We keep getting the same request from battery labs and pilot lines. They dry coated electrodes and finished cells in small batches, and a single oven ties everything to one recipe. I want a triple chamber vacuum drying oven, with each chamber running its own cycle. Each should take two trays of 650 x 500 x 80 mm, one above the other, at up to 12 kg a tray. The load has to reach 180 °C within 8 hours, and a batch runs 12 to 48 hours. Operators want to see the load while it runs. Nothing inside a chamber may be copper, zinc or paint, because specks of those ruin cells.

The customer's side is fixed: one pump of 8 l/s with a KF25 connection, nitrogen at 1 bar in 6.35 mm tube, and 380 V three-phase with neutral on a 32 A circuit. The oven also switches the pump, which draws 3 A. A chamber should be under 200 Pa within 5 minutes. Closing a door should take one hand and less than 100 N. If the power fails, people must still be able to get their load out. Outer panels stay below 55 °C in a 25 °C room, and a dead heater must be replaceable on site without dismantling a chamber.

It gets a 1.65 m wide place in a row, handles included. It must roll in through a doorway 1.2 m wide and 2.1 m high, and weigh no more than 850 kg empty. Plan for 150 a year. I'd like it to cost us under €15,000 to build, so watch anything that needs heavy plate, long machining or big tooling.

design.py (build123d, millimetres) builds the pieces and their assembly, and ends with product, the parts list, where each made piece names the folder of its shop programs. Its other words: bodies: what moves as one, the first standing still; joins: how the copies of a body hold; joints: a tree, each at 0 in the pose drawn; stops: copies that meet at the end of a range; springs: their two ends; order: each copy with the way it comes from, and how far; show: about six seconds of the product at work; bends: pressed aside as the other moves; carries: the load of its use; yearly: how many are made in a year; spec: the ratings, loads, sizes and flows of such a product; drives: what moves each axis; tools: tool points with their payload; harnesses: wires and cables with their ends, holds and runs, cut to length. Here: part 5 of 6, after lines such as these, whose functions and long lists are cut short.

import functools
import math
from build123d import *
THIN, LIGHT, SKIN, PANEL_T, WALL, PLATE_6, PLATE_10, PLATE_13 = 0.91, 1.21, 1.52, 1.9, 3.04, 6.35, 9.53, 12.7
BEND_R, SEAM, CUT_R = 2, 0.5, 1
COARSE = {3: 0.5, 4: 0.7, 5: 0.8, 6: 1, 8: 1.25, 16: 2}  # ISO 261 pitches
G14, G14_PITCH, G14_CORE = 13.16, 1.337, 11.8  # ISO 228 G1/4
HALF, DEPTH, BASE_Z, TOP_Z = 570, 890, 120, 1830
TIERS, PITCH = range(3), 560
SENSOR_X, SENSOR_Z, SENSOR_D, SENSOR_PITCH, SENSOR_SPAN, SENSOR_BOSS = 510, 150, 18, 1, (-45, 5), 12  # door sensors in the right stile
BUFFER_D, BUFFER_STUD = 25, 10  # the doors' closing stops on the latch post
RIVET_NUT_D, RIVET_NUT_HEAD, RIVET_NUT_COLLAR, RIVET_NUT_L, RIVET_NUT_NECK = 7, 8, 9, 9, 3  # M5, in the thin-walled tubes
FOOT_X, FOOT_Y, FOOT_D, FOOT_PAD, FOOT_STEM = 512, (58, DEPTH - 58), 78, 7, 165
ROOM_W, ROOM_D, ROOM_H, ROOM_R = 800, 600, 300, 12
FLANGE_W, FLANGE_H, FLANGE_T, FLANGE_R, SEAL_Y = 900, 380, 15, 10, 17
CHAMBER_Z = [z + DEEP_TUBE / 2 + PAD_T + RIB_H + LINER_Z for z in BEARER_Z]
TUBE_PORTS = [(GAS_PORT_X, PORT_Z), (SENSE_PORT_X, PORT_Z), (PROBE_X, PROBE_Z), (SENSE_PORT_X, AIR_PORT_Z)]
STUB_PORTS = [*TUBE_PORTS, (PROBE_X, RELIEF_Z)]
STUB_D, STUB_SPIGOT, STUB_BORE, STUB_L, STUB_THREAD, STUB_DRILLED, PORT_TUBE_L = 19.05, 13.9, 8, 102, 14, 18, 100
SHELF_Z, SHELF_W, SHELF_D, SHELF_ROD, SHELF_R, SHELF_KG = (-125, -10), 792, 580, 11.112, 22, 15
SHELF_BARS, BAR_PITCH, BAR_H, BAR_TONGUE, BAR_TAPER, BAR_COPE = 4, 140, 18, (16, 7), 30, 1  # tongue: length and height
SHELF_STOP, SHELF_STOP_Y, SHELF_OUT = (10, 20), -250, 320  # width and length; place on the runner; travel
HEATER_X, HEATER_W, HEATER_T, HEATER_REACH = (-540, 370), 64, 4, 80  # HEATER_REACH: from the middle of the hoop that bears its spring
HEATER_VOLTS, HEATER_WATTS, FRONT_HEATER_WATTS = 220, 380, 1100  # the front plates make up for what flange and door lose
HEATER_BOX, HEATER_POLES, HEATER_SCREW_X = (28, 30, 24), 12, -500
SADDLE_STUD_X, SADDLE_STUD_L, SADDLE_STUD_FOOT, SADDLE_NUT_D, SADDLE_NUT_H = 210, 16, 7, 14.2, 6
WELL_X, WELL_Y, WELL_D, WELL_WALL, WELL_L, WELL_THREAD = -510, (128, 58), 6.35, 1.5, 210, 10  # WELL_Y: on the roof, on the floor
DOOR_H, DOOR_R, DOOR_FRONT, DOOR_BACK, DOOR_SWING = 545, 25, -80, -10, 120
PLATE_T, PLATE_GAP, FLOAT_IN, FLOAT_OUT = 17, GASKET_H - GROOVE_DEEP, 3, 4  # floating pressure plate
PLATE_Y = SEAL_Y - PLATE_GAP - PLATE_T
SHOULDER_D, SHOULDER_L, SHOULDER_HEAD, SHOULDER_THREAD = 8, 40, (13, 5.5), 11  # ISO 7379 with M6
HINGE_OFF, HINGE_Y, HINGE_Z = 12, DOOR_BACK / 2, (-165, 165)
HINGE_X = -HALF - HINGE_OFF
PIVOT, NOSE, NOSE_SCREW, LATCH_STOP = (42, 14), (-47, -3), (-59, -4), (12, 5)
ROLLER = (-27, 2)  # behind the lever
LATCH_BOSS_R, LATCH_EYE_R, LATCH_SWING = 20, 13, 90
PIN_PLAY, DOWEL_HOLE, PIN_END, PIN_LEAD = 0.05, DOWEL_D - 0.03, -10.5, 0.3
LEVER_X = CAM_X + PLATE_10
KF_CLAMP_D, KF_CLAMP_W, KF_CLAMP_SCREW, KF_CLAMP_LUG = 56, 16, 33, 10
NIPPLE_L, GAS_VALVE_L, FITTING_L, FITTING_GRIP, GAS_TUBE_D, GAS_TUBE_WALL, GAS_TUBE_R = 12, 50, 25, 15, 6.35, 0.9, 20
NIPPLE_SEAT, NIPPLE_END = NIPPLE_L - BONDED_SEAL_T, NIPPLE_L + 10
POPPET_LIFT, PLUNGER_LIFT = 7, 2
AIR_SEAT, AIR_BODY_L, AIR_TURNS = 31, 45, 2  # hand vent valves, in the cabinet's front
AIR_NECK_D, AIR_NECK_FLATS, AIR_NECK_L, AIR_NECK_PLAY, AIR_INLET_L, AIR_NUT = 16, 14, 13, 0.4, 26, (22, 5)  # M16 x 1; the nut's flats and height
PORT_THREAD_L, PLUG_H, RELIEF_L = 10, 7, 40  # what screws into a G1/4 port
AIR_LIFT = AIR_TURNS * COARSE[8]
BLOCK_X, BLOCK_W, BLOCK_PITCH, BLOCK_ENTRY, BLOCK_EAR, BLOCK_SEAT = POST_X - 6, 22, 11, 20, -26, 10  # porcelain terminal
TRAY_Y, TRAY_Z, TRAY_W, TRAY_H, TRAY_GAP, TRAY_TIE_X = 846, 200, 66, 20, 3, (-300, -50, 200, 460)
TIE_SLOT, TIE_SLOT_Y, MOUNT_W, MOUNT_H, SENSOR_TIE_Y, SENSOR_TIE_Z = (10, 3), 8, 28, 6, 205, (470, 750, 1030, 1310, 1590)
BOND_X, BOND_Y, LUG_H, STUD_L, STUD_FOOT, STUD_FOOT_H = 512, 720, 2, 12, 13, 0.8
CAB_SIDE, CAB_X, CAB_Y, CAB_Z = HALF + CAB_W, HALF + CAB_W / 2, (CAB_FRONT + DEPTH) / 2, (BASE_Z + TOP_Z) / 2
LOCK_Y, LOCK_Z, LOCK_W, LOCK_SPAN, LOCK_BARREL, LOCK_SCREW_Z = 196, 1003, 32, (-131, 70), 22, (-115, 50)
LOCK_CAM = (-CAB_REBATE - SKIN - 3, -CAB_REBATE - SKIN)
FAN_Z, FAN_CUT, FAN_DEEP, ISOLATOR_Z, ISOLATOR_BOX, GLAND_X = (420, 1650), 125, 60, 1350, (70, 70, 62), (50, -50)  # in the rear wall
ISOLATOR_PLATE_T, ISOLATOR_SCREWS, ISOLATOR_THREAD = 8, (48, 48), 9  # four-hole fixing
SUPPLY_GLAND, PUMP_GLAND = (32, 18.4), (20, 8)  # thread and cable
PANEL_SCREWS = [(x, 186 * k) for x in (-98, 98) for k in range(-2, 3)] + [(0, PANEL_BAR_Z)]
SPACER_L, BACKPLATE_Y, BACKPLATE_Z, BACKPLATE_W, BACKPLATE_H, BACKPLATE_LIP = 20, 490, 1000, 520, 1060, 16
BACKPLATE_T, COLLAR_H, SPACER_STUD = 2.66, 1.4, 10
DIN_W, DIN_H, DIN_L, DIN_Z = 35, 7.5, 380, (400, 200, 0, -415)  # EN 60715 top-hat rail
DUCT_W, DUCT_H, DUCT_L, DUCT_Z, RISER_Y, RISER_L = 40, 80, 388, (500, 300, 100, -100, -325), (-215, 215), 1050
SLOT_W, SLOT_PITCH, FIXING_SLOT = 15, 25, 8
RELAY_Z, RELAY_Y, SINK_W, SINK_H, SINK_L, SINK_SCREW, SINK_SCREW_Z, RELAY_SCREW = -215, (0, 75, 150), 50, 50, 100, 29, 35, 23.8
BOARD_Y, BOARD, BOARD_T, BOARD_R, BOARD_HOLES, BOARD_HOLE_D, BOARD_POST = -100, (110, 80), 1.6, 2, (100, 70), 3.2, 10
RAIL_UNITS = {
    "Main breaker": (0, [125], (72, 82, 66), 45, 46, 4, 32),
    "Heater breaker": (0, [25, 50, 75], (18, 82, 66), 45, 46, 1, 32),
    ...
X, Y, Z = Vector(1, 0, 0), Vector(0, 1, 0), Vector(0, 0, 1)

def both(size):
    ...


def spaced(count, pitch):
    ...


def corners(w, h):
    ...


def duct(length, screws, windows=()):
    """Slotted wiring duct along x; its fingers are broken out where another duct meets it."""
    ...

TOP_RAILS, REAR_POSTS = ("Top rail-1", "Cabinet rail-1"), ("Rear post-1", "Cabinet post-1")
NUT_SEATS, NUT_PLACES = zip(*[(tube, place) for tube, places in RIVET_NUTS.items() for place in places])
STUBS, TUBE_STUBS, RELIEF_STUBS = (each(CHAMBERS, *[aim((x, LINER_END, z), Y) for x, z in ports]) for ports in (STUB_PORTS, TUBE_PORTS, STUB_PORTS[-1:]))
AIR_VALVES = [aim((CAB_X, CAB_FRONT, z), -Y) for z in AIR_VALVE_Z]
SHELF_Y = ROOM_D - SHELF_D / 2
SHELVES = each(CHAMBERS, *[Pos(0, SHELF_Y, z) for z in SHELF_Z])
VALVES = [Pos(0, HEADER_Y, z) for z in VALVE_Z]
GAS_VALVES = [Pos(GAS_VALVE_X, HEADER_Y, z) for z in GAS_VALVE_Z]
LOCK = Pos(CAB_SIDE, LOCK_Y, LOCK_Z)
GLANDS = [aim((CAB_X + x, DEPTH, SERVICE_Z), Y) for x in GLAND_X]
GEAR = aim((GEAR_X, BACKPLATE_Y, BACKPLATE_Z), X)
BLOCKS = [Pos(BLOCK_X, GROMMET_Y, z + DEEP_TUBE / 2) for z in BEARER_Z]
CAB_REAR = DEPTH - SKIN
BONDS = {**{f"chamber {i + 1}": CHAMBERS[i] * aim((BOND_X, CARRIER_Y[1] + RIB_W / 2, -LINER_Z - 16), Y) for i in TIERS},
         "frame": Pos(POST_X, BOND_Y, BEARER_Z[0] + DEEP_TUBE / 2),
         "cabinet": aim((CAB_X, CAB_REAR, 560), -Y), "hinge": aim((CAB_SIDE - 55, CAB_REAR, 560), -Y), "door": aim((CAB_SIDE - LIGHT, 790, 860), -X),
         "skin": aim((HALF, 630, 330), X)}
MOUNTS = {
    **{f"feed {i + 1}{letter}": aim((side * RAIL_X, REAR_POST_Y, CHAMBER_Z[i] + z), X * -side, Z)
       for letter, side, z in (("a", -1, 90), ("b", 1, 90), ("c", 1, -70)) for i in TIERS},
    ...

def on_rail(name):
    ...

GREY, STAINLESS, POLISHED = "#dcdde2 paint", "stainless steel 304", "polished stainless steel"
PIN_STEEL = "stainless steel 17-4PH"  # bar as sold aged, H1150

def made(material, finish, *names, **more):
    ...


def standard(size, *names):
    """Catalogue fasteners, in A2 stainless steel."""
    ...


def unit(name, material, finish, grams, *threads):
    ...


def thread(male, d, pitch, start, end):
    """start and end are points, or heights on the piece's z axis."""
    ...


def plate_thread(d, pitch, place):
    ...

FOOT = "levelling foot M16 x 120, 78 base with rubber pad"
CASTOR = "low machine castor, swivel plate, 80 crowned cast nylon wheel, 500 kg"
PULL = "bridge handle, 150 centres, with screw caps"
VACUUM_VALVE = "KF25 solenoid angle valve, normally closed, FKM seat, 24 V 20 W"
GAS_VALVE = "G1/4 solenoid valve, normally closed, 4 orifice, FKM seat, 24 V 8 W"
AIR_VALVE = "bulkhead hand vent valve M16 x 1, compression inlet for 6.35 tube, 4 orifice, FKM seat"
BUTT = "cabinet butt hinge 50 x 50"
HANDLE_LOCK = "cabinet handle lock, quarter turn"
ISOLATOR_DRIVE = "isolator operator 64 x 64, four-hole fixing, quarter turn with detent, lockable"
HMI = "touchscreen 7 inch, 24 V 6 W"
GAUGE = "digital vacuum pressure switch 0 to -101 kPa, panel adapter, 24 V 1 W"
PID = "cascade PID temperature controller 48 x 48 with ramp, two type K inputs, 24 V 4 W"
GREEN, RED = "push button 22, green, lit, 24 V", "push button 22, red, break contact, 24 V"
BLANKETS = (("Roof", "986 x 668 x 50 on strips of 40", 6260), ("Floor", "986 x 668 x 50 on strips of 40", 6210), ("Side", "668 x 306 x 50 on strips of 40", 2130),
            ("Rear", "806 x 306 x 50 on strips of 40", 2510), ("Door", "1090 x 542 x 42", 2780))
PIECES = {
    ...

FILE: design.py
    **made("mild steel S235", GREY, "Sensor boss", threads=[thread(False, SENSOR_D, SENSOR_PITCH, 0, SENSOR_BOSS)]),
    **made("steel DC01", GREY, "Left skin", "Right skin", "Bottom fascia", "Middle fascia", "Top fascia", "Roof", "Canopy band", "Canopy soffit",
           "Floor pan", "Rear cover", "Heater cover", "Service plate", "Door shell", "Door cap", "Window reveal", "Window seat",
           "Pull doubler", "Cabinet front", "Cabinet rear", "Cabinet end", "Cabinet door", "Panel seat", "Sensor tab"),
    **made("steel DC01", "#f2f2f2 paint", "Control panel"),
    **made("galvanised steel DX51D", "zinc steel", "Backplate", "Cable tray", "Stile shim"),
    **made(STAINLESS, STAINLESS, "Liner half", "Rear wall", "Chamber flange", "Long rib", "Carrier rib", "Side rib", "Short rib", "Port tube",
           "Port baffle", "Shelf runner", "Shelf frame", "Shelf bar", "Shelf stop", "Heater clamp", "Thermowell", "Door liner", "Plate spring",
           "KF flange", "Bellows", "Bellows cuff", "Branch pipe", "Outlet pipe", "Vacuum header", "Nitrogen header", "Header end", "Nitrogen tube",
           "Vacuum header cap", "Nitrogen header cap", "Header stay", "Header sump", "Rear carrier rib", "Chamber sleeve"),
    **made("stainless spring steel 301", STAINLESS, "Heater spring"),
    **made(STAINLESS, STAINLESS, "Port stub", threads=[thread(False, G14, G14_PITCH, STUB_L, STUB_L - STUB_THREAD)]),
    **made(STAINLESS, STAINLESS, "Valve nipple", threads=[thread(True, G14, G14_PITCH, NIPPLE_L, NIPPLE_END)]),
    **made(STAINLESS, POLISHED, "Latch cam", "Latch lever"),
    **made(STAINLESS, POLISHED, "Latch base", threads=[plate_thread(8, 1.25, PIVOT), plate_thread(6, 1, LATCH_STOP)]),
    **made(STAINLESS, POLISHED, "Latch keeper", threads=[plate_thread(6, 1, ROLLER)]),
    **made(PIN_STEEL, STAINLESS, "Hinge pin"),
    **made(PIN_STEEL, STAINLESS, "Latch pivot", threads=[thread(True, 8, 1.25, 0, PIN_END)]),
    **made(PIN_STEEL, STAINLESS, "Roller pin", threads=[thread(True, 6, 1, 0, PIN_END)]),
    **made("brass C360", "brass", "Latch stop", threads=[thread(True, 6, 1, 0, PIN_END)]),
    **made("phosphor bronze", "bronze", "Latch roller"),
    **made("TPE", "black plastic", "Latch grip"),
    **made("cast steel", "zinc steel", "Hinge body leaf", "Hinge door leaf"),
    **made("aluminium 6061-T6", "aluminium", "Pressure plate", "Pane retainer"),
    **made("silicone", "#a8442c rubber", "Door gasket"),
    **made("silicone", "black rubber", "Pane seal", "Mouth seal"),
    **made("foam", "black rubber", "Long foam strip", "Short foam strip"),
    **made("G10 laminate", "#b9b56a plastic", "Chamber pad"),
    **made("acrylic", "#cfd0e2 plastic", "Card pocket back"),
    **made("acrylic", "#ececf0 plastic", "Card pocket rim"),
    **made("acrylic", "clear", "Card pocket front"),
    **made("FR4", "green plastic", "Valve board"),

    **standard("ISO7380 M5x10", "Skin screw", "Fascia screw", "Roof screw", "Floor screw", "Cover screw", "Tray screw", "Backplate screw"),
    **standard("ISO7380 M5x12", "Header screw", "Cabinet screw"),
    **standard("ISO7380 M5x16", "Nose screw"),
    **standard("ISO7380 M4x8", "Lock screw", "Panel screw", "Mounting screw", "Heater cover screw"),
    **standard("ISO7380 M4x6", "Heater screw"),
    **standard("ISO7380 M4x10", "Relay screw"),
    **standard("ISO7380 M4x16", "Isolator screw"),
    **standard("ISO7380 M3x6", "Board screw", "Pocket screw"),
    **standard("ISO4762 M5x20", "Retainer screw", "KF clamp screw", "Terminal screw"),
    **standard("ISO4762 M6x16", "Body leaf screw", "Door leaf screw"),
    **standard("ISO4762 M6x20", "Pull screw"),
    **standard("ISO4762 M8x35", "Chamber screw"),
    **standard("ISO10642 M5x12", "Cabinet hinge screw"),
    **standard("ISO10642 M5x20", "Latch base screw"),
    **standard("ISO10642 M5x25", "Keeper screw"),
    **standard("ISO4017 M8x16", "Castor bolt"),
    **standard("ISO4032 M5", "Stud nut", "Earth lug nut"),
    **standard("ISO4032 M6", "Earth nut"),
    **standard("ISO4035 M16", "Foot lock nut"),
    **standard("ISO7089 M5", "Stud washer"),
    **standard("ISO7089 M12", "Pivot washer"),
    "Hinge clip": {"bought": "DIN6799 8"},
    "Pull nut": {"bought": "CLINCH M6"},
    "Cabinet hinge nut": {"bought": "CLINCH M5"},
    "Panel nut": {"bought": "CLINCH M4"},
    "Heater cover nut": {"bought": "CLINCH M4"},
    "Pocket nut": {"bought": "CLINCH M3"},
    "Earth stud": {"bought": "STUD M6x20"},
    "O-ring": {"bought": "ORING 28x5", "material": "rubber FKM"},

    "Rivet nut": {**unit("knurled rivet nut M5, small countersunk head", "steel", "zinc steel", 1.5,
                         thread(False, 5, 0.8, -RIVET_NUT_NECK, -RIVET_NUT_L)), "set": True},
    "Latch dowel": unit("hardened dowel pin ISO 8734 8 x 22, C1", "stainless steel 420", STAINLESS, 8.6),
    "Wave washer": unit("wave spring washer 13 x 24 x 0.7, two waves, 2.6 free", "stainless spring steel 301", STAINLESS, 1.8),
    "Chamber washer": unit("heavy washer DIN 6340 8.4 x 23 x 4", "steel", "blackened steel", 11),
    "Heater nut": unit("flange nut DIN 6923 M6, A2", STAINLESS, STAINLESS, 3.5, thread(False, 6, 1, 0, SADDLE_NUT_H)),
    "Heater stud": unit("short-cycle weld stud ISO 13918 PS M6 x 16, A2", STAINLESS, STAINLESS, 3.5, thread(True, 6, 1, 1, SADDLE_STUD_L)),
    "Lug lock washer": unit("toothed lock washer DIN 6798 M5, A2", STAINLESS, STAINLESS, 0.3),
    "Earth lock washer": unit("toothed lock washer DIN 6798 M6, A2", STAINLESS, STAINLESS, 0.4),
    "Levelling foot": unit(FOOT, "steel", "chrome", 620, thread(True, 16, 2, 45, FOOT_STEM)),
    "Foot pad": unit(FOOT, "rubber", "#8a5a48 rubber", 35),
    "Castor plate": unit(CASTOR, "steel", "black paint", 560),
    "Castor fork": unit(CASTOR, "steel", "black paint", 580),
    "Castor wheel": unit(CASTOR, "PA6", "black plastic", 200),
    "Grommet": unit("grommet 40 x 32", "silicone", "black rubber", 4),
    "Shelf mesh": unit("welded stainless mesh 32 x 32 x 2, cut to size", STAINLESS, STAINLESS, 690),
    **{name: unit(f"steel-clad mica heating plate 910 x 64 x 4 with cold end and covered terminal, {HEATER_VOLTS} V {watts} W", STAINLESS, STAINLESS, 850,
                  thread(False, 4, 0.7, (HEATER_SCREW_X, 0, HEATER_T), (HEATER_SCREW_X, 0, 0)))
       for name, watts in (("Heater element", HEATER_WATTS), ("Front heater element", FRONT_HEATER_WATTS))},
    "Wall thermocouple": unit("type K sheathed thermocouple 3 x 200, M4 screw-in", "stainless steel 316", STAINLESS, 16, thread(True, 4, 0.7, 0, 2 - WELL_THREAD)),
    "Door buffer": unit("rubber buffer 25 x 10 with M6 stud, 70 Shore A", "rubber EPDM", "black rubber", 14, thread(True, 6, 1, 0, -BUFFER_STUD)),
    **dict.fromkeys(("Weld stud", "Earth weld stud"),
                    unit("short-cycle weld stud M5 x 12, 13 flange, A2", STAINLESS, STAINLESS, 2.5, thread(True, 5, 0.8, 1, STUD_L))),
    "Insulation pin": unit("cup-head insulation weld stud 3 x 50", STAINLESS, STAINLESS, 6),
    **{f"{where} insulation": unit(f"aluminium silicate fibre blanket sealed in foil, 128 kg/m3, {size}", "ceramic fibre", "#cfd1d4 plastic", grams)
       for where, size, grams in BLANKETS},
    "Porcelain terminal": unit("porcelain terminal block, 3 ways, 380 V 30 A", "porcelain", "white plastic", 50),
    # Set with the coating toward the door's front, away from the chamber
    "Window pane": unit("toughened glass 346 x 140 x 10, one face with hard heat-reflecting coating, emissivity 0.15", "glass", "clear", 1190),
    "Front pane": unit("toughened glass 344 x 138 x 4, edges ground", "glass", "clear", 460),
    "Shoulder screw": unit("shoulder screw ISO 7379 8 x 40, A2", STAINLESS, STAINLESS, 23, thread(True, 6, 1, 0, -SHOULDER_THREAD)),
    "Pull handle": unit(PULL, "PA6-GF30", "#26262b plastic", 110),
    "Pull cap": unit(PULL, "PA6", "#f07f32 plastic", 10),
    "Hinge bush": unit("sintered bronze flanged bush ISO 2795 10 x 13 x 10", "sintered bronze", "bronze", 5),
    "Door sensor": unit("inductive sensor M18, flush, 8 mm on all metals, PNP 200 mA, 24 V 0.3 W", "brass", "chrome", 55,
                        thread(True, SENSOR_D, SENSOR_PITCH, -35, SENSOR_SPAN[1])),
    "Sensor nut": unit("sensor lock nut M18 x 1", "brass", "chrome", 8, thread(False, SENSOR_D, SENSOR_PITCH, 0, 4)),
    "Centring ring": unit("KF25 centring ring", STAINLESS, STAINLESS, 8),
    "KF clamp half": unit("KF25 two-screw clamp", "aluminium", "aluminium", 34,
                          thread(False, 5, 0.8, (-KF_CLAMP_SCREW, 1, 0), (-KF_CLAMP_SCREW, KF_CLAMP_LUG, 0))),
    "Vacuum valve": unit(VACUUM_VALVE, STAINLESS, STAINLESS, 750),
    "Vacuum poppet": unit(VACUUM_VALVE, STAINLESS, STAINLESS, 55),
    "Vacuum solenoid": unit(VACUUM_VALVE, "steel", "black paint", 1100),
    "Nitrogen valve": unit(GAS_VALVE, STAINLESS, STAINLESS, 280,
                           *[thread(False, G14, G14_PITCH, (side * GAS_VALVE_L / 2, 0, 0), (side * (GAS_VALVE_L / 2 - 12), 0, 0)) for side in both(1)]),
    "Bonded washer": unit("bonded sealing washer G1/4, FKM lip", STAINLESS, STAINLESS, 3),
    "Nitrogen plunger": unit(GAS_VALVE, STAINLESS, STAINLESS, 16),
    "Nitrogen solenoid": unit(GAS_VALVE, "PBT-GF30", "black plastic", 130),
    "Tube fitting": unit("compression fitting G1/4 to 6.35 tube, bored through, FKM face seal", "stainless steel 316", STAINLESS, 38,
                         thread(True, G14, G14_PITCH, 0, -PORT_THREAD_L)),
    "Thermocouple": unit("type K sheathed thermocouple 6.35 x 300", "stainless steel 316", STAINLESS, 65),
    "Drain plug": unit("screw plug G1/4, hexagon head, FKM face seal", "stainless steel 316", STAINLESS, 27, thread(True, G14, G14_PITCH, 0, -PORT_THREAD_L)),
    "Relief valve": unit("vacuum-tight relief valve G1/4, opens at 2 kPa, 60 l/min at 4 kPa, FKM seat and face seal", "stainless steel 316", STAINLESS, 60,
                         thread(True, G14, G14_PITCH, 0, -PORT_THREAD_L)),
    "Vent lock nut": unit("bulkhead lock nut M16 x 1", STAINLESS, STAINLESS, 9, thread(False, AIR_NECK_D, 1, 0, AIR_NUT[1])),
    "Vent valve": unit(AIR_VALVE, STAINLESS, STAINLESS, 125, thread(True, AIR_NECK_D, 1, 0, -AIR_NECK_L),
                       thread(False, 8, COARSE[8], AIR_SEAT + 4 + AIR_LIFT, AIR_BODY_L)),
    "Vent knob": unit(AIR_VALVE, STAINLESS, STAINLESS, 45, thread(True, 8, COARSE[8], AIR_SEAT + 4, AIR_BODY_L + 1)),
    "Cabinet hinge frame leaf": unit(BUTT, "zinc", "black paint", 55),
    "Cabinet hinge door leaf": unit(BUTT, "zinc", "black paint", 50),
    "Lock body": unit(HANDLE_LOCK, "zinc", "aluminium", 300, *[thread(False, 4, 0.7, (0, 0, z), (8, 0, z)) for z in LOCK_SCREW_Z]),
    "Lock handle": unit(HANDLE_LOCK, "zinc", "black paint", 200, thread(False, 4, 0.7, (LOCK_CAM[0], 0, 0), (LOCK_CAM[0] + 10, 0, 0))),
    "Lock cam": unit("lock cam 56 long, 8 square", "steel", "zinc steel", 38),
    "Filter fan": unit("filter fan 150 x 150, 60 m3/h, 24 V 5 W", "ABS V0", "light grey plastic", 450),
    "Exit filter": unit("exit filter 150 x 150", "ABS V0", "light grey plastic", 150),
    **{name: unit(f"cable gland M{d} x 1.5", "PA6", "black plastic", grams, thread(True, d, 1.5, 0, -10))
       for name, d, grams in (("Cable gland", SUPPLY_GLAND[0], 30), ("Pump cable gland", PUMP_GLAND[0], 14))},
    **{name: unit(f"gland lock nut M{d} x 1.5", "PA6", "black plastic", 3, thread(False, d, 1.5, 0, 6))
       for name, d in (("Gland nut", SUPPLY_GLAND[0]), ("Pump gland nut", PUMP_GLAND[0]))},
    "Tie mount": unit("self-adhesive cable tie mount 28 x 28", "PA6", "white plastic", 2),
    "Isolator front": unit(ISOLATOR_DRIVE, "PA6 V0", "yellow plastic", 35),
    "Isolator knob": unit(ISOLATOR_DRIVE, "PA6 V0", "red plastic", 20),
    "Isolator switch": unit("load break switch, 4 poles and earth terminal, 380 V 40 A", "PA6 V0", "dark grey plastic", 260,
                            *[thread(False, 4, 0.7, (x, y, 0), (x, y, -ISOLATOR_THREAD)) for x, y in corners(*ISOLATOR_SCREWS)]),
    "Touchscreen": unit(HMI, "ABS V0", "#1c1d24 plastic", 480),
    "Touchscreen display": unit(HMI, "glass", "#a6a8a6 plastic", 50),
    "Pressure switch": unit(GAUGE, "PBT-GF30", "#dededa plastic", 45),
    "Pressure display": unit(GAUGE, "PC", "#303034 plastic", 1),
    "Temperature controller": unit(PID, "PC V0", "#4b5666 plastic", 125),
    "Controller display": unit(PID, "PC", "#2d2828 plastic", 3),
    "Green button body": unit(GREEN, "PA6 V0", "chrome", 30, thread(True, 22, 1, 0, -18)),
    "Green button": unit(GREEN, "PC", "#1fa85a plastic", 4),
    "Stop button body": unit(RED, "PA6 V0", "chrome", 30, thread(True, 22, 1, 0, -18)),
    "Stop button": unit(RED, "PC", "#d8321c plastic", 4),
    "Alarm lamp": unit("pilot lamp 22, red, 24 V 0.5 W", "PC", "#a52428 plastic", 22, thread(True, 22, 1, 0, -18)),
    "Buzzer": unit("flashing buzzer 22, red, 24 V 0.7 W", "PC", "#b81f26 plastic", 22, thread(True, 22, 1, 0, -18)),
    "Button nut": unit("ring nut M22 x 1", "PA6", "black plastic", 2, thread(False, 22, 1, 0, 7)),
    "Backplate spacer": unit("hexagon spacer M5 x 20, male and female", "steel", "zinc steel", 13, thread(True, 5, 0.8, 0, -SPACER_STUD),
                             thread(False, 5, 0.8, SPACER_L, 8)),
    "Board spacer": unit("hexagon spacer M3 x 10, male and female", "brass", "brass", 2, thread(True, 3, 0.5, 0, -5), thread(False, 3, 0.5, BOARD_POST, 4)),
    "DIN rail": unit("top-hat rail 35 x 7.5, 380 long", "steel", "zinc steel", 135),
    "Cross duct": unit("slotted wiring duct 40 x 80, 388 long", "PVC", "grey plastic", 130),
    "Riser duct": unit("slotted wiring duct 40 x 80, 1050 long", "PVC", "grey plastic", 300),
    "Cross duct cover": unit("wiring duct cover 40, 386 long", "PVC", "grey plastic", 38),
    "Riser duct cover": unit("wiring duct cover 40, 1048 long", "PVC", "grey plastic", 103),
    "Main breaker": unit("circuit breaker with 30 mA residual-current trip (RCBO), 4 poles, 380 V C32", "PA6 V0", "white plastic", 480),
    "Heater breaker": unit("circuit breaker, 1 pole, 220 V C25", "PA6 V0", "white plastic", 110),
    "Control breaker": unit("circuit breaker, 1 pole, 220 V C6", "PA6 V0", "white plastic", 110),
    "Pump breaker": unit("motor protection breaker, 380 V 2.5 to 4 A", "PA6 V0", "light grey plastic", 260),
    "Power supply": unit("rail power supply 220 V to 24 V, 150 W", "aluminium", "aluminium", 600),
    "PLC": unit("PLC, 16 inputs, 16 outputs, RS-485, 24 V 8 W", "ABS V0", "dark grey plastic", 520),
    "Analogue module": unit("analogue input module, 4 channels, 24 V 2 W", "ABS V0", "dark grey plastic", 170),
    "Temperature limiter": unit("latching over-temperature cut-out, type K, 24 V 2 W", "PA6 V0", "light grey plastic", 140),
    "Contactor": unit("contactor, 3 poles, 380 V 32 A AC-1, coil 24 V 4 W with diode", "PA6 V0", "light grey plastic", 420),
    "Control relay": unit("relay with socket, 2 make contacts 10 A, coil 24 V 1 W with diode", "PA6 V0", "dark grey plastic", 90),
    "Signal terminals": unit("terminal strip, 12 ways, 2.5 mm2, bridged 1 to 4 and 5 to 9", "PA6 V0", "grey plastic", 100),
    "Valve terminals": unit("terminal strip, 12 ways, 2.5 mm2", "PA6 V0", "grey plastic", 95),
    "Pump terminals": unit("terminal strip, 3 ways and earth, 4 mm2", "PA6 V0", "grey plastic", 45),
    "Power terminals": unit("neutral terminal strip, 5 ways, 6 mm2, bridged", "PA6 V0", "blue plastic", 80),
    "Earth terminals": unit("earth terminal strip, 5 ways, 6 mm2", "PA6 V0", "#8fb52a plastic", 110),
    "Heat sink": unit("relay heat sink 50 x 50 x 100, 1.5 K/W", "aluminium", "aluminium", 320,
                      *[thread(False, 4, 0.7, (0, v, SINK_H), (0, v, SINK_H - 10)) for v in both(RELAY_SCREW)]),
    "Solid state relay": unit("solid-state relay 220 V 40 A, zero crossing", "PBT-GF30 V0", "black plastic", 100),
}


# ---------------------------------------------------------------- bodies, joins, joints and order

def one(name, k=0):
    return f"{name}-{k + 1}"


def some(name, count, k=0):
    """The k-th set of count copies."""
    return [one(name, k * count + n) for n in range(count)]


def ones(k, *names):
    return [one(name, k) for name in names]


def joined(kind, base, copies):
    return [[copy, base, kind] for copy in copies]


def paired(kind, firsts, seconds):
    return [[a, b, kind] for a, b in zip(firsts, seconds, strict=True)]


def put(copies, way=None, travel=60):
    return {"put": [copies] if isinstance(copies, str) else copies, **({} if way is None else {"from": list(way), "travel": travel})}


def led(copies, *moves):
    return {**put(copies), "path": [list(move) for move in moves]}


def group(name, *steps):
    return {"group": name, "steps": list(steps)}


def joint(name, kind, on, at, axis, **more):
    return {"name": name, "type": kind, "on": on, "moves": name, "at": list(at), "axis": list(axis), **more}


SWITCHGEAR = [[copy for name, (rail, places, *_) in RAIL_UNITS.items() if rail == row for copy in some(name, len(places))] for row in range(len(DIN_Z))]

TIE_MOUNTS = dict(zip(MOUNTS, some("Tie mount", len(MOUNTS))))
EARTH_STUDS, LUG_WASHERS, LUG_NUTS = (dict(zip(BONDS, some(name, len(BONDS)))) for name in ("Earth weld stud", "Lug lock washer", "Earth lug nut"))
INSTRUMENTS = [("Touchscreen-1", "Touchscreen display-1")] + [ones(i, *pair) for i in TIERS for pair in
                                                              (("Pressure switch", "Pressure display"), ("Temperature controller", "Controller display"))]
PUSH_BUTTONS = {**{name: ones(k, "Green button body", "Green button")
                   for k, name in enumerate(("on button", "start button 1", "start button 2", "start button 3"))},
                "stop button": ones(0, "Stop button body", "Stop button")}


def frame_joins():
    joins = []
    for k, (side, front) in enumerate((("Left", "Hinge post-1"), ("Right", "Latch post-1"))):
        rear, rails = REAR_POSTS[k], [*some(f"{side} bearer", 3), TOP_RAILS[k]]
        joins += joined("weld", f"{side} sill-1", [front, rear, rails[0], "Front rail-1", "Rear rail-1", *some("Foot boss", 2, k)])
        joins += joined("weld", front, rails + some("Front rail", 4)) + joined("weld", rear, rails + some("Rear rail", 2) + some("Tray lug", 3, k))
        joins += [join for i in TIERS for join in joined("weld", rails[i], some("Bearer insert", 4, i)[k::2])]
    return joins + paired("crimp", some("Rivet nut", len(NUT_SEATS)), NUT_SEATS) + joined("weld", "Canopy band-1", ["Roof-1", "Canopy soffit-1"])


FASCIAS = ["Bottom fascia-1", *some("Middle fascia", 2), "Top fascia-1"]
INLET_STUB, DRAIN_STUB = (one("Port stub", len(STUBS) + k) for k in range(2))
INLET_FITTING, *VALVE_FITTINGS = (one("Tube fitting", len(TUBE_STUBS) + k) for k in range(4))


def skin_joins():
    joins = joined("press", "Left skin-1", some("Heater cover nut", 18)) + joined("weld", "Right skin-1", some("Sensor boss", 3))
    return joins + [join for i in TIERS for join in joined("glue", one("Mouth seal", i), ["Left skin-1", "Right skin-1", *FASCIAS[i:i + 2]])]


def upright_ribs(i):
    return some("Side rib", 6, i) + some("Short rib", 4, i)


def carrier_ribs(i):
    return ones(i, "Carrier rib", "Rear carrier rib")


def elements(i):
    """Along the roof and then along the floor, from the front."""
    return [copy for k in (2 * i, 2 * i + 1) for copy in (one("Front heater element", k), *some("Heater element", 3, k))]


def port_fittings(i):
    """Nitrogen, sensing, probe and vent."""
    return some("Tube fitting", len(TUBE_PORTS), i)


def shelf_feet(k):
    return some("Shelf stop", 2, len(SHELVES) + k)


def chamber_joins(i):
    """TIG: continuous on the vacuum side and round the hoops' corners, stitched along the ribs, tacked at the clamps' tongues.
    Studs and pins are stud welded, mesh is spot welded."""
    (lower, upper), wall = some("Liner half", 2, i), one("Rear wall", i)
    long, carrier, short, clamps = some("Long rib", 4, i), carrier_ribs(i), upright_ribs(i), some("Heater clamp", 8, i)
    floor_ribs, runners = [carrier[0], long[3], carrier[1]], some("Shelf runner", 4, i)
    joins = joined("weld", lower, [upper, wall, one("Chamber flange", i), *floor_ribs, *short[:6], *runners[:2], runners[3], *clamps[4:]])
    joins += joined("weld", upper, [wall, one("Chamber flange", i), *long[:3], *short[:6], runners[2], *clamps[:4]])
    joins += paired("weld", short[:6], long[:3] * 2) + paired("weld", short[:6], floor_ribs * 2)
    joins += joined("weld", wall, [*short[6:], *some("Port stub", len(STUB_PORTS), i), *some("Port baffle", 2, i), one("Port tube", i)])
    joins += [[*ones(i, "KF flange", "Port tube"), "weld"], [*ones(i, "Door gasket", "Chamber flange"), "press"]]
    joins += paired("weld", some("Thermowell", 2, i), [upper, clamps[4]]) + paired("weld", some("Shelf stop", 4, i), runners)
    joins += paired("weld", long[:3:2] * 2 + carrier * 2 + short[3:6:2] + short[:3:2] + short[6::3], some("Insulation pin", 14, i))
    joins += [join for k, rib in enumerate(long[:3:2] + carrier, 4 * i) for join in joined("weld", rib, some("Heater stud", 2, k))]
    joins += [[port_fittings(i)[2], one("Thermocouple", i), "crimp"]]  # the fitting's nut swages a ferrule on
    for k in (2 * i, 2 * i + 1):
        frame, bars = one("Shelf frame", k), some("Shelf bar", SHELF_BARS, k)
        joins += joined("weld", frame, bars + shelf_feet(k)) + joined("weld", one("Shelf mesh", k), [frame, *bars])
    return joins


def door_joins(i):
    shell, beams, stiles = one("Door shell", i), some("Door beam", 2, i), ones(i, "Hinge stile", "Latch stile")
    joins = joined("weld", shell, [*some("Door cap", 2, i), *ones(i, "Window reveal", "Pull doubler")])
    joins += joined("press", shell, some("Pocket nut", 5, i)) + joined("press", one("Pull doubler", i), some("Pull nut", 2, i))
    for k, beam in enumerate(beams):
        joins += joined("weld", beam, [*stiles, one("Door liner", i), *some("Guide cup", 4, i)[k::2]])
        joins += joined("press", one("Hinge door leaf", 2 * i + k), some("Hinge bush", 2, 2 * i + k))
    joins += joined("weld", one("Door liner", i), stiles) + joined("glue", one("Card pocket rim", i), ones(i, "Card pocket back", "Card pocket front"))
    joins += paired("glue", ones(i, "Latch pivot", "Latch stop", "Roller pin"), ones(i, "Latch base", "Latch base", "Latch keeper"))  # thread lock
    joins += [[*ones(i, "Front pane", "Door shell"), "glue"]]
    return joins + [[*ones(i, "Window seat", "Window reveal"), "weld"], [*ones(i, "Latch cam", "Latch lever"), "weld"],
                    [*ones(i, "Latch grip", "Latch lever"), "overmould"], [*ones(i, "Latch dowel", "Latch base"), "press"]]


def pipe_joins():
    joins = joined("weld", "Vacuum header-1", [*some("Branch pipe", 3), *ones(0, "Outlet pipe", "Header sump", "Vacuum header cap", "Weld stud")])
    joins += joined("weld", "Header sump-1", [DRAIN_STUB, "Header end-1"])
    cuffs = some("Bellows cuff", 6)[::2] + some("Bellows cuff", 6)[1::2]
    joins += paired("weld", cuffs + ["Outlet pipe-1"], some("Branch pipe", 3) + some("KF flange", 7)[3:]) + paired("weld", some("Bellows", 3) * 2, cuffs)
    joins += joined("weld", "Nitrogen header-1", [*some("Valve nipple", 3), INLET_STUB, "Header end-2", "Nitrogen header cap-1", "Weld stud-2"])
    for i in TIERS:
        joins += joined("crimp", one("Nitrogen tube", i), [port_fittings(i)[0], VALVE_FITTINGS[i]])  # nut and ferrule
        for k, flange in enumerate((one("KF flange", i), one("KF flange", 3 + i))):
            halves = some("KF clamp half", 2, 2 * i + k)
            joins += joined("clamp", flange, halves) + joined("clamp", one("Vacuum valve", i), halves)
    return joins


def cabinet_joins():
    walls, ends = ["Cabinet front-1", "Cabinet rear-1"], some("Cabinet end", 2)
    joins = [[wall, end, "weld"] for wall in walls for end in ends] + joined("weld", walls[0], ["Panel seat-1", "Sensor tab-1"])
    joins += paired("press", ["Earth stud-1", *some("Cabinet hinge nut", 12)], ["Backplate-1", *[walls[1]] * 6, *["Cabinet door-1"] * 6])
    joins += joined("press", "Panel seat-1", some("Panel nut", len(PANEL_SCREWS)))
    joins += paired("glue", some("Long foam strip", 2) + some("Short foam strip", 2), walls + ends)
    joins += joined("snap", walls[1], ["Filter fan-1", "Exit filter-1"]) + joined("snap", "Control panel-1", [case for case, _ in INSTRUMENTS])
    joins += [[face, case, "glue"] for case, face in INSTRUMENTS]  # each display comes fixed in its case
    joins += paired("snap", some("Cross duct cover", 5) + some("Riser duct cover", 2), some("Cross duct", 5) + some("Riser duct", 2))
    return joins + [join for row, units in enumerate(SWITCHGEAR) for join in joined("snap", one("DIN rail", row), units)]


def mounts(*kinds):
    return [copy for key, copy in TIE_MOUNTS.items() if key.startswith(kinds)]


def wiring_joins():
    seats = {"Rear post-1": mounts("feed")[:3], "Cabinet post-1": mounts("feed")[3:], "Cabinet rear-1": mounts("trunk", "supply"),
             "Right skin-1": mounts("foot", "heater", "sensor"), "Cabinet end-1": mounts("pump")}
    earthed = [*some("Rear carrier rib", 3), "Right bearer-1", "Cabinet rear-1", "Cabinet rear-1", "Cabinet door-1", "Right skin-1"]
    return [join for seat, copies in seats.items() for join in joined("glue", seat, copies)] + paired("weld", EARTH_STUDS.values(), earthed)


def frame_steps():
    def side(name, front, k):
        return group(f"{name.lower()} side", put(f"{name} sill-1"), put(some("Foot boss", 2, k), Z), put(front, Z),
                     put([*some(f"{name} bearer", 3), TOP_RAILS[k]], Y, 900), put(some("Bearer insert", 12)[k::2], Z), put(REAR_POSTS[k], Y),
                     put(some("Tray lug", 3, k), -X if k else X))

    steps = [side("Left", "Hinge post-1", 0), put("@left side"), put(some("Front rail", 4) + some("Rear rail", 2), X, 100),
             side("Right", "Latch post-1", 1), put("@right side", X, 150), led(EARTH_STUDS["frame"], Z * 20, X * 100)]
    steps += [put([one("Rivet nut", k) for k, place in enumerate(NUT_PLACES) if Plane(place).z_dir == way], way) for way in (-X, X, -Y, Y, -Z, Z)]
    for k in range(4):
        steps += [put(ones(k, "Castor plate", "Castor fork", "Castor wheel"), -Z),
                  group(f"foot {k + 1}", put(ones(k, "Levelling foot", "Foot pad")), put(one("Foot lock nut", k), Z, 70)), put(f"@foot {k + 1}", -Z)]
        steps += [led(some("Castor bolt", 2, 2 * k + half), -Z * 20, way * 150, -Z * 90) for half, way in enumerate((-X, X))]
    return steps + [led("Floor pan-1", Z * 80, Y * DEPTH), put(some("Floor screw", 6), Z)]


def chamber_steps(i):
    name, (lower, upper) = f"chamber {i + 1}", some("Liner half", 2, i)
    long, short, pins = some("Long rib", 4, i), upright_ribs(i), some("Insulation pin", 14, i)
    walls, (right, left) = ((2 * i, Z), (2 * i + 1, -Z)), some("Side insulation", 2, i)
    steps = [put(lower), put(upper, Z, 120), put(some("Shelf runner", 4, i), -Y, ROOM_D), put(some("Shelf stop", 4, i), -Y, 80),
             put(one("Rear wall", i), Y), put(one("Chamber flange", i), -Y),
             put([*some("Port stub", len(STUB_PORTS), i), one("Port tube", i)], Y), put(one("KF flange", i), Y), put(some("Port baffle", 2, i), -Y, ROOM_D + 20),
             put(short[:3], -X), put(short[3:6], X), put(short[6:], Y, 150), put(long[:3], Z), put([long[3], *carrier_ribs(i)], -Z),
             put(one("Thermowell", 2 * i), Z), *[put(some("Heater stud", 4, k) + some("Heater clamp", 4, k), way) for k, way in walls],
             put(one("Thermowell", 2 * i + 1), -Z), put(EARTH_STUDS[name], Y, 300),
             put(right, X, 200), put(pins[8:10], X, 150), put(left, -X, 200), put(pins[10:12], -X, 150), put(elements(i), -X, 950)]
    for k, way in walls:
        steps += [put(some("Heater screw", 4, k) + some("Heater spring", 2, k), way), put(some("Heater nut", 4, k), way)]
    steps += [put(one("Floor insulation", i), -Z, 100), put(pins[4:8], -Z)]
    steps = [put(some("Chamber pad", 4, i), Z), group(name, *steps), led(f"@{name}", Z * 3, Y * 55, Z * 50, -X * 1300)]
    for fastener in ("Chamber sleeve", "Chamber washer", "Chamber screw"):
        steps += [led(some(fastener, 4, i)[k::2], Z * 60, way * 100) for k, way in enumerate((-X, X))]
    return steps + [put(one("Rear insulation", i), Y, 300), put(pins[12:], Y, 300),
                    put(one("Roof insulation", i), Z, TOP_Z - CHAMBER_Z[i]), put(pins[:4], Z, TOP_Z - CHAMBER_Z[i])]


def clamp_steps(joints, way):
    """Two clamp halves close on each KF joint, and their screws go in from both sides."""
    return [put([one(name, 2 * k + half) for k in joints], way * side) for name in ("KF clamp half", "KF clamp screw") for half, side in ((0, 1), (1, -1))]


def pipe_steps():
    rings, seals, ends = some("Centring ring", 6), some("O-ring", 6), some("Header end", 2)
    stack = (some("Bellows cuff", 6)[::2], some("Bellows", 3), some("Bellows cuff", 6)[1::2], some("KF flange", 3, 1), rings[1::2], seals[1::2])
    vacuum = group("vacuum manifold", put("Vacuum header-1"), put("Header sump-1", -Z), put(DRAIN_STUB, Y),
                   put(some("Branch pipe", 3), X), put("Outlet pipe-1", Y), put(ends[0], -Z),
                   put("Vacuum header cap-1", Z), put(["KF flange-7", "Weld stud-1"], Y), *[put(layer, Z) for layer in stack], put("Drain plug-1", Y),
                   *[put(ones(i, "Vacuum valve", "Vacuum poppet", "Vacuum solenoid"), Z) for i in TIERS], *clamp_steps((1, 3, 5), Y))
    gas = group("nitrogen manifold", put("Nitrogen header-1"), put(some("Valve nipple", 3), X), put([INLET_STUB, "Weld stud-2"], Y), put(ends[1], -Z),
                put("Nitrogen header cap-1", Z), put(some("Bonded washer", 3), X),
                *[put(ones(i, "Nitrogen valve", "Nitrogen plunger", "Nitrogen solenoid"), X) for i in TIERS],
                put(INLET_FITTING, Y), put(VALVE_FITTINGS, X), put(some("Nitrogen tube", 3), X))
    return [put(some("Tube fitting", len(TUBE_STUBS)) + some("Relief valve", 3), Y, 200),
            put(some("Thermocouple", 3), Y, 450), put(some("Wall thermocouple", 6), -X, 300),
            put(some("Porcelain terminal", 3), Z), put(some("Terminal screw", 3), Z),
            put(rings[::2], Y), put(seals[::2], Y), vacuum, put("@vacuum manifold", Y, 200), *clamp_steps((0, 2, 4), -Z),
            gas, put("@nitrogen manifold", Y, 200), put(some("Header screw", 4), Z, 20),
            led(some("Cable tray", 3), Z * (TRAY_H + 2), Y * 100), led(some("Tray screw", 6), Z * 15, Y * 100),
            put(some("Header stay", 2), Y, 100), put(some("Header screw", 4, 1), -Z, 20), put(some("Stud washer", 2), Y, 100), put(some("Stud nut", 2), Y, 100),
            put(mounts("feed")[:3], X), put(mounts("feed")[3:], -X)]


def skin_steps():
    return [group("left skin", put("Left skin-1"), put(some("Heater cover nut", 18), X)), led("@left skin", -X * 3, -Y * 950), put(some("Skin screw", 12), -X),
            group("right skin", put("Right skin-1"), put(EARTH_STUDS["skin"], X), put(some("Sensor boss", 3), Y)),
            put("@right skin", -Y, 950), put(some("Skin screw", 12, 1), X), put(some("Grommet", 12), X),
            put(some("Door sensor", 3) + some("Door buffer", 6), -Y), put(some("Sensor nut", 3), -Y),
            put(FASCIAS, -Y), put(some("Fascia screw", 12), -Y), put(some("Mouth seal", 3), -Y),
            group("roof", put("Roof-1"), put("Canopy band-1", -Z), put("Canopy soffit-1", -Z)), put("@roof", Z), put(some("Roof screw", 6), Z)]


def behind_door(copy, place, way):
    """What goes on inside the hung cabinet door."""
    x, y, z = Vector(CAB_X + 20, DEPTH - 150, FAN_Z[1]) - place.position - way * 30
    return led(copy, way * 30, Y * y, Z * z, X * x, Y * 250)


def cabinet_steps():
    lugs = [step for parts in (LUG_WASHERS, LUG_NUTS) for step in (
        put([parts[f"chamber {i + 1}"] for i in TIERS], Y), put(parts["frame"], Z), put(parts["cabinet"], -Y), put(parts["skin"], X, 300))]
    seat = group("panel seat", put("Panel seat-1"), put(some("Panel nut", len(PANEL_SCREWS)), Y))
    box = group("cabinet", put("Cabinet front-1"), *[put(ones(i, "Vent valve", "Vent knob"), -Y, 80) for i in TIERS], put(some("Vent lock nut", 3), Y),
                seat, put("@panel seat", Y), put("Sensor tab-1", Y),
                put("Cabinet end-1", -Z), put("Cabinet rear-1", Y), put("Cabinet end-2", Z), put([EARTH_STUDS["cabinet"], EARTH_STUDS["hinge"]], -Y),
                put(some("Cabinet hinge nut", 6), -X), put(some("Long foam strip", 2) + some("Short foam strip", 2), X),
                put("Door sensor-4", X), put("Sensor nut-4", X), put("Sensor nut-5", -X))
    plate = group("backplate", put("Backplate-1"), put("Earth stud-1", -X),
                  put(some("DIN rail", 4) + some("Cross duct", 5) + some("Riser duct", 2) + some("Heat sink", 3) + some("Board spacer", 4), X),
                  put(some("Mounting screw", 30), X, 80), put([*some("Solid state relay", 3), "Valve board-1"], X),
                  put(some("Relay screw", 6) + some("Board screw", 4), X, 80),
                  *[put([copy for units in SWITCHGEAR for copy in units[k::2]], X, 130) for k in range(2)])
    panel = group("control panel", put("Control panel-1"), *[put(list(pair), -Y, 100) for pair in (*INSTRUMENTS, *PUSH_BUTTONS.values())],
                  put(["Alarm lamp-1", "Buzzer-1"], -Y, 100), put(some("Button nut", 7), Y, 100))
    door = group("cabinet door", put("Cabinet door-1"), put(EARTH_STUDS["door"], -X),
                 put(some("Cabinet hinge nut", 6, 1), -X), put(["Lock body-1", "Lock handle-1"], X),
                 put(some("Lock screw", 2), -X),
                 *[put(ones(k, "Cabinet hinge frame leaf", "Cabinet hinge door leaf"), X) for k in range(3)], put(some("Cabinet hinge screw", 6, 1), X))
    return [box, put("@cabinet", X), put(some("Cabinet screw", 8), X), put(some("Backplate spacer", 4), X, 300),
            put(ones(0, "Filter fan", "Cable gland", "Pump cable gland"), Y, 110), put(["Isolator front-1", "Isolator knob-1"], Y),
            put([*ones(0, "Isolator switch", "Gland nut", "Pump gland nut"), *mounts("trunk", "supply")], -Y), put(some("Isolator screw", 4), Y),
            put(mounts("foot", "heater", "sensor"), X, 300), put(mounts("pump"), Z),
            plate, put("@backplate", X, 300), put(some("Backplate screw", 4), X, 300),
            panel, put("@control panel", -Y, 200), put(some("Panel screw", 11), -Y, 130),
            put(some("Cross duct cover", 5) + some("Riser duct cover", 2), X, 220), put("Earth lock washer-1", X, 300), put("Earth nut-1", X, 300),
            *lugs, door, put("@cabinet door", X), put(some("Cabinet hinge screw", 6), X),
            *[behind_door(parts[key], BONDS[key], way) for key, way in (("hinge", -Y), ("door", -X)) for parts in (LUG_WASHERS, LUG_NUTS)],
            *[behind_door(copy, LOCK * Pos(LOCK_CAM[0], 0, 0), -X) for copy in ("Lock cam-1", "Lock screw-3")], put("Exit filter-1", Y)]


def window_steps(k, way):
    return [group(f"pane {k + 1}", put(one("Window pane", k)), put(one("Pane seal", k), way)), put(f"@pane {k + 1}", way),
            put(one("Pane retainer", k), way), put(some("Retainer screw", 8, k), way)]


def door_steps(i):
    n = i + 1
    pan = group(f"door pan {n}", put(one("Door shell", i)), put(some("Pocket nut", 5, i), Y, 80),
                group(f"doubler {n}", put(one("Pull doubler", i)), put(some("Pull nut", 2, i), Y)), put(f"@doubler {n}", Y, 80),
                put(some("Door cap", 2, i), Y, 80), put(one("Window reveal", i), Y, 80), put(one("Window seat", i), Y),
                *window_steps(2 * i, Y), put(one("Door insulation", i), Y, 80))
    carrier = group(f"door carrier {n}", put(one("Hinge stile", i)), put(some("Door beam", 2, i), X), put(one("Latch stile", i), X),
                    put(some("Guide cup", 4, i), Y), put(one("Door liner", i), Y))
    leaves = [step for k in (2 * i, 2 * i + 1) for step in (
        group(f"door leaf {k + 1}", put(one("Hinge door leaf", k)), put(one("Hinge bush", 2 * k), Z), put(one("Hinge bush", 2 * k + 1), -Z)),
        put(f"@door leaf {k + 1}", -X))]
    plate = group(f"glazed plate {n}", put(one("Pressure plate", i)), *window_steps(2 * i + 1, -Y))
    door = group(f"door {n}", carrier, put(f"@door carrier {n}"), pan, put(f"@door pan {n}", -Y, 80),
                 *leaves, put(some("Door leaf screw", 6, i), -X), put(one("Stile shim", i), Y),
                 put(one("Latch keeper", i), X), put(some("Keeper screw", 4, i), X),
                 put(one("Latch roller", i), X), put(one("Roller pin", i), X), put(ones(i, "Front pane", "Pull handle", "Card pocket back"), -Y),
                 put(some("Pull screw", 2, i) + some("Pocket screw", 5, i), -Y, 80), put(some("Pull cap", 2, i), -Y),
                 put(one("Card pocket rim", i), -Y), put(one("Card pocket front", i), -Y),
                 put(some("Plate spring", 4, i), Y), plate, put(f"@glazed plate {n}", Y), put(some("Shoulder screw", 4, i), Y, 80))
    shelves = [step for k in (2 * i, 2 * i + 1) for step in (
        group(f"shelf {k + 1}", put(one("Shelf frame", k)), put(some("Shelf bar", SHELF_BARS, k), Z), put(one("Shelf mesh", k), Z), put(shelf_feet(k), -Z)),
        led(f"@shelf {k + 1}", -Y * (SHELF_OUT - 5), Z * (SKIN + SEAM), -Y * 500))]
    lever = group(f"lever {n}", put(one("Latch lever", i)), put(one("Latch cam", i), -X), put(one("Nose screw", i), X), put(one("Latch grip", i), -Z, 150))
    return [put(one("Door gasket", i), -Y), *shelves, put(some("Hinge body leaf", 2, i), -X), put(some("Body leaf screw", 6, i), -X),
            door, put(f"@door {n}", -Y, 200), put(some("Hinge pin", 2, i), Z, 100), put(some("Hinge clip", 2, i), -X),
            group(f"latch base {n}", put(one("Latch base", i)), put(ones(i, "Latch dowel", "Latch stop"), X)), put(f"@latch base {n}", X),
            put(some("Latch base screw", 4, i), X), put(one("Pivot washer", i), X), lever, put(f"@lever {n}", X),
            put(one("Wave washer", i), X), put(one("Latch pivot", i), X)]


def window_copies(k):
    return [*ones(k, "Window pane", "Pane seal", "Pane retainer"), *some("Retainer screw", 8, k)]


def tier_bodies(i):
    n = i + 1
    door = ones(i, "Door shell", "Window reveal", "Window seat", "Front pane", "Door insulation", "Door liner", "Hinge stile", "Latch stile", "Stile shim", "Pull handle",
                "Card pocket back", "Card pocket rim", "Card pocket front", "Latch keeper", "Latch roller", "Roller pin") + window_copies(2 * i)
    for name, count in (("Door cap", 2), ("Door beam", 2), ("Guide cup", 4), ("Plate spring", 4), ("Pull cap", 2), ("Pull screw", 2), ("Pull nut", 2),
                        ("Pull doubler", 1), ("Pocket screw", 5), ("Pocket nut", 5), ("Hinge door leaf", 2), ("Hinge bush", 4), ("Door leaf screw", 6),
                        ("Keeper screw", 4), ("Shoulder screw", 4)):
        door += some(name, count, i)
    return {f"door {n}": door, f"plate {n}": [one("Pressure plate", i), *window_copies(2 * i + 1)],
            f"latch {n}": ones(i, "Latch lever", "Latch cam", "Latch grip", "Nose screw"), f"vent valve {n}": [one("Vent knob", i)],
            f"vacuum valve {n}": [one("Vacuum poppet", i)], f"nitrogen valve {n}": [one("Nitrogen plunger", i)],
            **{f"shelf {k + 1}": [*ones(k, "Shelf frame", "Shelf mesh"), *some("Shelf bar", SHELF_BARS, k), *shelf_feet(k)] for k in (2 * i, 2 * i + 1)}}


def tier_joints(i):
    n, z = i + 1, CHAMBER_Z[i]
    unlatched = {f"latch {n}": LATCH_SWING}
    opened = {**unlatched, f"door {n}": DOOR_SWING}
    return [joint(f"latch {n}", "hinge", "frame", (HALF + LEVER_X, PIVOT[0], z + PIVOT[1]), -X, range=[0, LATCH_SWING],
                  holds_by=ones(i, "Wave washer", "Latch lever")),
            joint(f"door {n}", "hinge", "frame", (HINGE_X, HINGE_Y, z), -Z, range=[0, DOOR_SWING], after=unlatched),
            joint(f"plate {n}", "slide", f"door {n}", (0, PLATE_Y, z), Y, range=[-FLOAT_IN, FLOAT_OUT], after=opened),
            *[joint(f"shelf {2 * i + k + 1}", "slide", "frame", (0, SEAL_Y + SHELF_Y, z + level), -Y, range=[0, SHELF_OUT], after=opened)
              for k, level in enumerate(SHELF_Z)],
            joint(f"vacuum valve {n}", "slide", "frame", VALVES[i].position, Z, range=[0, POPPET_LIFT]),
            joint(f"nitrogen valve {n}", "slide", "frame", GAS_VALVES[i].position, Z, range=[0, PLUNGER_LIFT]),
            joint(f"vent valve {n}", "screw", "frame", AIR_VALVES[i].position, -Y, range=[0, 360 * AIR_TURNS], pitch=COARSE[8])]


def tier_stops(i):
    n = i + 1
    stops = [(f"latch {n}", 0, ones(i, "Latch cam", "Latch stop")), (f"latch {n}", LATCH_SWING, ones(i, "Latch cam", "Latch dowel")),
             (f"door {n}", 0, [one("Door liner", i), one("Door buffer", 2 * i)]),
             (f"door {n}", DOOR_SWING, ones(2 * i, "Hinge door leaf", "Hinge body leaf")),
             (f"plate {n}", -FLOAT_IN, [one("Pressure plate", i), one("Guide cup", 4 * i)]),
             (f"plate {n}", FLOAT_OUT, [one("Pressure plate", i), one("Shoulder screw", 4 * i)]),
             *[(f"shelf {k + 1}", 0, [one("Shelf frame", k), one("Rear wall", i)]) for k in (2 * i, 2 * i + 1)],
             *[(f"shelf {k + 1}", SHELF_OUT, [shelf_feet(k)[0], one("Shelf stop", 2 * k)]) for k in (2 * i, 2 * i + 1)],
             *[(f"vent valve {n}", at, ones(i, "Vent knob", "Vent valve")) for at in (0, 360 * AIR_TURNS)],
             *[(f"vacuum valve {n}", at, ones(i, "Vacuum poppet", "Vacuum valve")) for at in (0, POPPET_LIFT)],
             *[(f"nitrogen valve {n}", at, ones(i, "Nitrogen plunger", "Nitrogen valve")) for at in (0, PLUNGER_LIFT)]]
    return [{"joint": name, "at": at, "between": pair} for name, at, pair in stops]


def all_tiers(name, value):
    return {f"{name} {i + 1}": value for i in TIERS}


# ---------------------------------------------------------------- wiring

HEATER_AMPS, PUMP_AMPS, CONTROL_AMPS = 20.5, 3, 0.7
PHASES = {"L1": "brown", "L2": "black", "L3": "grey"}
WIRED, PIPED = "Panel screw-1", "Tie mount-1"  # the steps after which the cabinet and the heaters are connected
SLACK, TIED_SLACK, SHORT_RUN, LUG_L = 0.05, 2, 100, 11


def point(place, x=0, y=0, z=0):
    return (place * Pos(x, y, z)).position


class Harness:
    def __init__(self, name, after=WIRED):
        self.places, self.ends, self.holds, self.runs, self.wires, self.cables = {}, {}, {}, [], [], []
        self.entry = {"name": name, "after": after, "ends": self.ends, "holds": self.holds, "runs": self.runs, "wires": self.wires, "cables": self.cables}

    def end(self, key, on, by, at, out, **more):
        self.places[key] = Vector(at)
        self.ends[key] = {**({"on": on} if on else {}), "by": by, "at": Vector(at), "out": out, **more}

    def board_end(self, ref, u, side):
        self.places[ref] = point(GEAR, BOARD_Y + u, RELAY_Z + side * BOARD[1] / 2, BOARD_POST + 6)
        self.ends[ref] = {"board": "Valve board-1", "ref": ref}

    def ferrules(self, key, on, at, out, row, ways, pitch, **more):
        self.end(key, on, "ferrule", at, out, row=row, pins={str(k + 1): at + row * u for k, u in enumerate(spaced(ways, pitch))}, **more)

    def rail_end(self, key, name, side, k=0):
        """The upper (1) or lower (-1) terminals of a unit on a rail; way 1 is the foremost."""
        _, _, (w, h, _), _, _, ways, entry = RAIL_UNITS[name]
        self.ferrules(key, one(name, k), point(on_rail(name)[k], 0, side * h / 2, entry), Z * side, Y, ways, w / ways)

    def isolator_end(self, side):
        w, h, depth = ISOLATOR_BOX
        self.ferrules("isolator", "Isolator switch-1", Vector(CAB_X, CAB_REAR + 16 - depth, ISOLATOR_Z + side * h / 2), Z * side, X, 5, w / 5)

    def block_end(self, key, i, side, **more):
        self.ferrules(key, one("Porcelain terminal", i), point(BLOCKS[i], side * BLOCK_W / 2, 0, BLOCK_ENTRY), X * side, Y, 3, BLOCK_PITCH, **more)

    def lug(self, key, out, **more):
        self.end(key, EARTH_STUDS[key], "ring M5", point(BONDS[key], z=STUD_FOOT_H), out, row=Plane(BONDS[key]).z_dir, **more)

    def hold(self, key, at, along, **by):
        self.places[key] = Vector(at)
        self.holds[key] = {**by, "at": Vector(at), "along": along}

    def tie(self, d, *keys):
        """Ties a bundle of that diameter to the mounts."""
        for key in keys:
            self.hold(key, point(MOUNTS[key], z=MOUNT_H + d / 2 + 0.3), Plane(MOUNTS[key]).x_dir, tie=TIE_MOUNTS[key])

    def free_length(self, start, points, end, dressed):
        way = [self.places[start], *points, self.places[end]]
        lugs = sum(self.ends.get(key, {}).get("by", "").startswith("ring") for key in (start, end))
        length = sum((b - a).length for a, b in zip(way, way[1:])) - lugs * LUG_L
        if dressed or length < SHORT_RUN:
            return round(length)
        if not points and start in self.holds and end in self.holds:
            return round(length) + TIED_SLACK
        return 5 * math.ceil(length * (1 + SLACK) / 5)

    def run(self, first, *stops, **more):
        """Ends and holds by their keys, with the points that lead it between them."""
        via, points = [first], []
        for stop in stops:
            if isinstance(stop, str):
                via, points = [*via, self.free_length(via[-1], points, stop, "in" in more or "dressed" in more), *points, stop], []
            else:
                points.append(Vector(stop))
        self.runs.append({"via": via, **more})

    def wire(self, net, size, amps, *pins):
        """From pin to pin; where it goes on, two wires share a twin ferrule."""
        self.wires += [[net, a, b, size, *[amps] * bool(amps)] for a, b in zip(pins, pins[1:])]

    def cable(self, kind, d, start, end, *cores):
        self.cables.append({"kind": kind, "d": d, "from": start, "to": end,
                            **({"cores": [[net, str(a), str(b), *rest] for net, a, b, *rest in cores]} if cores else {})})

    def lay_in_ducts(self, riser, lane, inner, outer):
        """A trunk in a riser with a limb in each cross duct. inner: the keys of the ends on the backplate, each led through the nearest slot;
        outer: for each other end, the height of its slot in the riser and its way on from there."""
        side, u0, limbs = 2 * riser - 1, RISER_Y[riser], {}
        for key in inner:
            u, v, _ = Plane(GEAR).to_local_coords(self.places[key])
            level, slot = min(DUCT_Z, key=lambda z: abs(z - v)), SLOT_PITCH * round(u / SLOT_PITCH)
            way = [point(GEAR, slot, level + math.copysign(DUCT_W / 2, v - level), lane), key]
            limbs.setdefault(level, {}).setdefault(slot + side * SLOT_PITCH, []).append(way)

        def chain(duct, forks, along, tail=()):
            """Joins the forks (name, place, branches) from the farthest on, and gives the way to the nearest."""
            for name, at, branches in forks:
                ways = [*branches, *[tail] * bool(tail)]
                if len(ways) == 1:
                    tail = [at, *ways[0]]
                    continue
                self.hold(name, at, along)
                for way in ways:
                    self.run(name, *way, **({"in": duct} if len(way) == 1 else {"dressed": True}))
                tail = [name]
            return tail

        exits = [(level, [point(GEAR, u0 + side * DUCT_W / 2, level, lane)] * (abs(level) < RISER_L / 2) + [*way, key]) for key, (level, *way) in outer.items()]
        for level, forks in limbs.items():
            row = DUCT_Z.index(level)
            forks = [(f"duct {row + 1} fork {k + 1}", point(GEAR, u, level, lane), forks[u]) for k, u in enumerate(sorted(forks, key=lambda u: side * u))]
            exits.append((level, [point(GEAR, u0 - side * DUCT_W / 2, level, lane), *chain(one("Cross duct", row), forks, Y)]))
        stations = {}
        for level, way in exits:
            stations.setdefault(level - math.copysign(SLOT_PITCH, level), []).append(way)
        (_, low, (way,)), *forks, (_, high, (last,)) = [(f"riser fork {k}", point(GEAR, u0, v, lane), stations[v]) for k, v in enumerate(sorted(stations))]
        self.run(*chain(one("Riser duct", riser), forks, Z, [low, *way]), high, *last, dressed=True)


def supply_cable():
    h, d = Harness("Supply cable"), SUPPLY_GLAND[1]
    h.end("mains", None, "open", point(GLANDS[0], z=70), -Y)
    h.isolator_end(-1)
    h.hold("gland", point(GLANDS[0], z=10), Y, by="Cable gland-1")
    h.tie(d, "supply 1", "supply 2", "supply 3")
    h.run("mains", "gland", *[(CAB_X + GLAND_X[0], DEPTH - FAN_DEEP - 18, z) for z in (300, 480)], "supply 1", "supply 2", "supply 3", "isolator")
    h.cable("5x10 cable", d, "mains", "isolator",
            *[(f"{net} in", k + 1, k + 1, colour, HEATER_AMPS + PUMP_AMPS) for k, (net, colour) in enumerate(PHASES.items())],
            ("N in", 4, 4, "blue", HEATER_AMPS), ("PE", 5, 5, "green-yellow"))
    return h
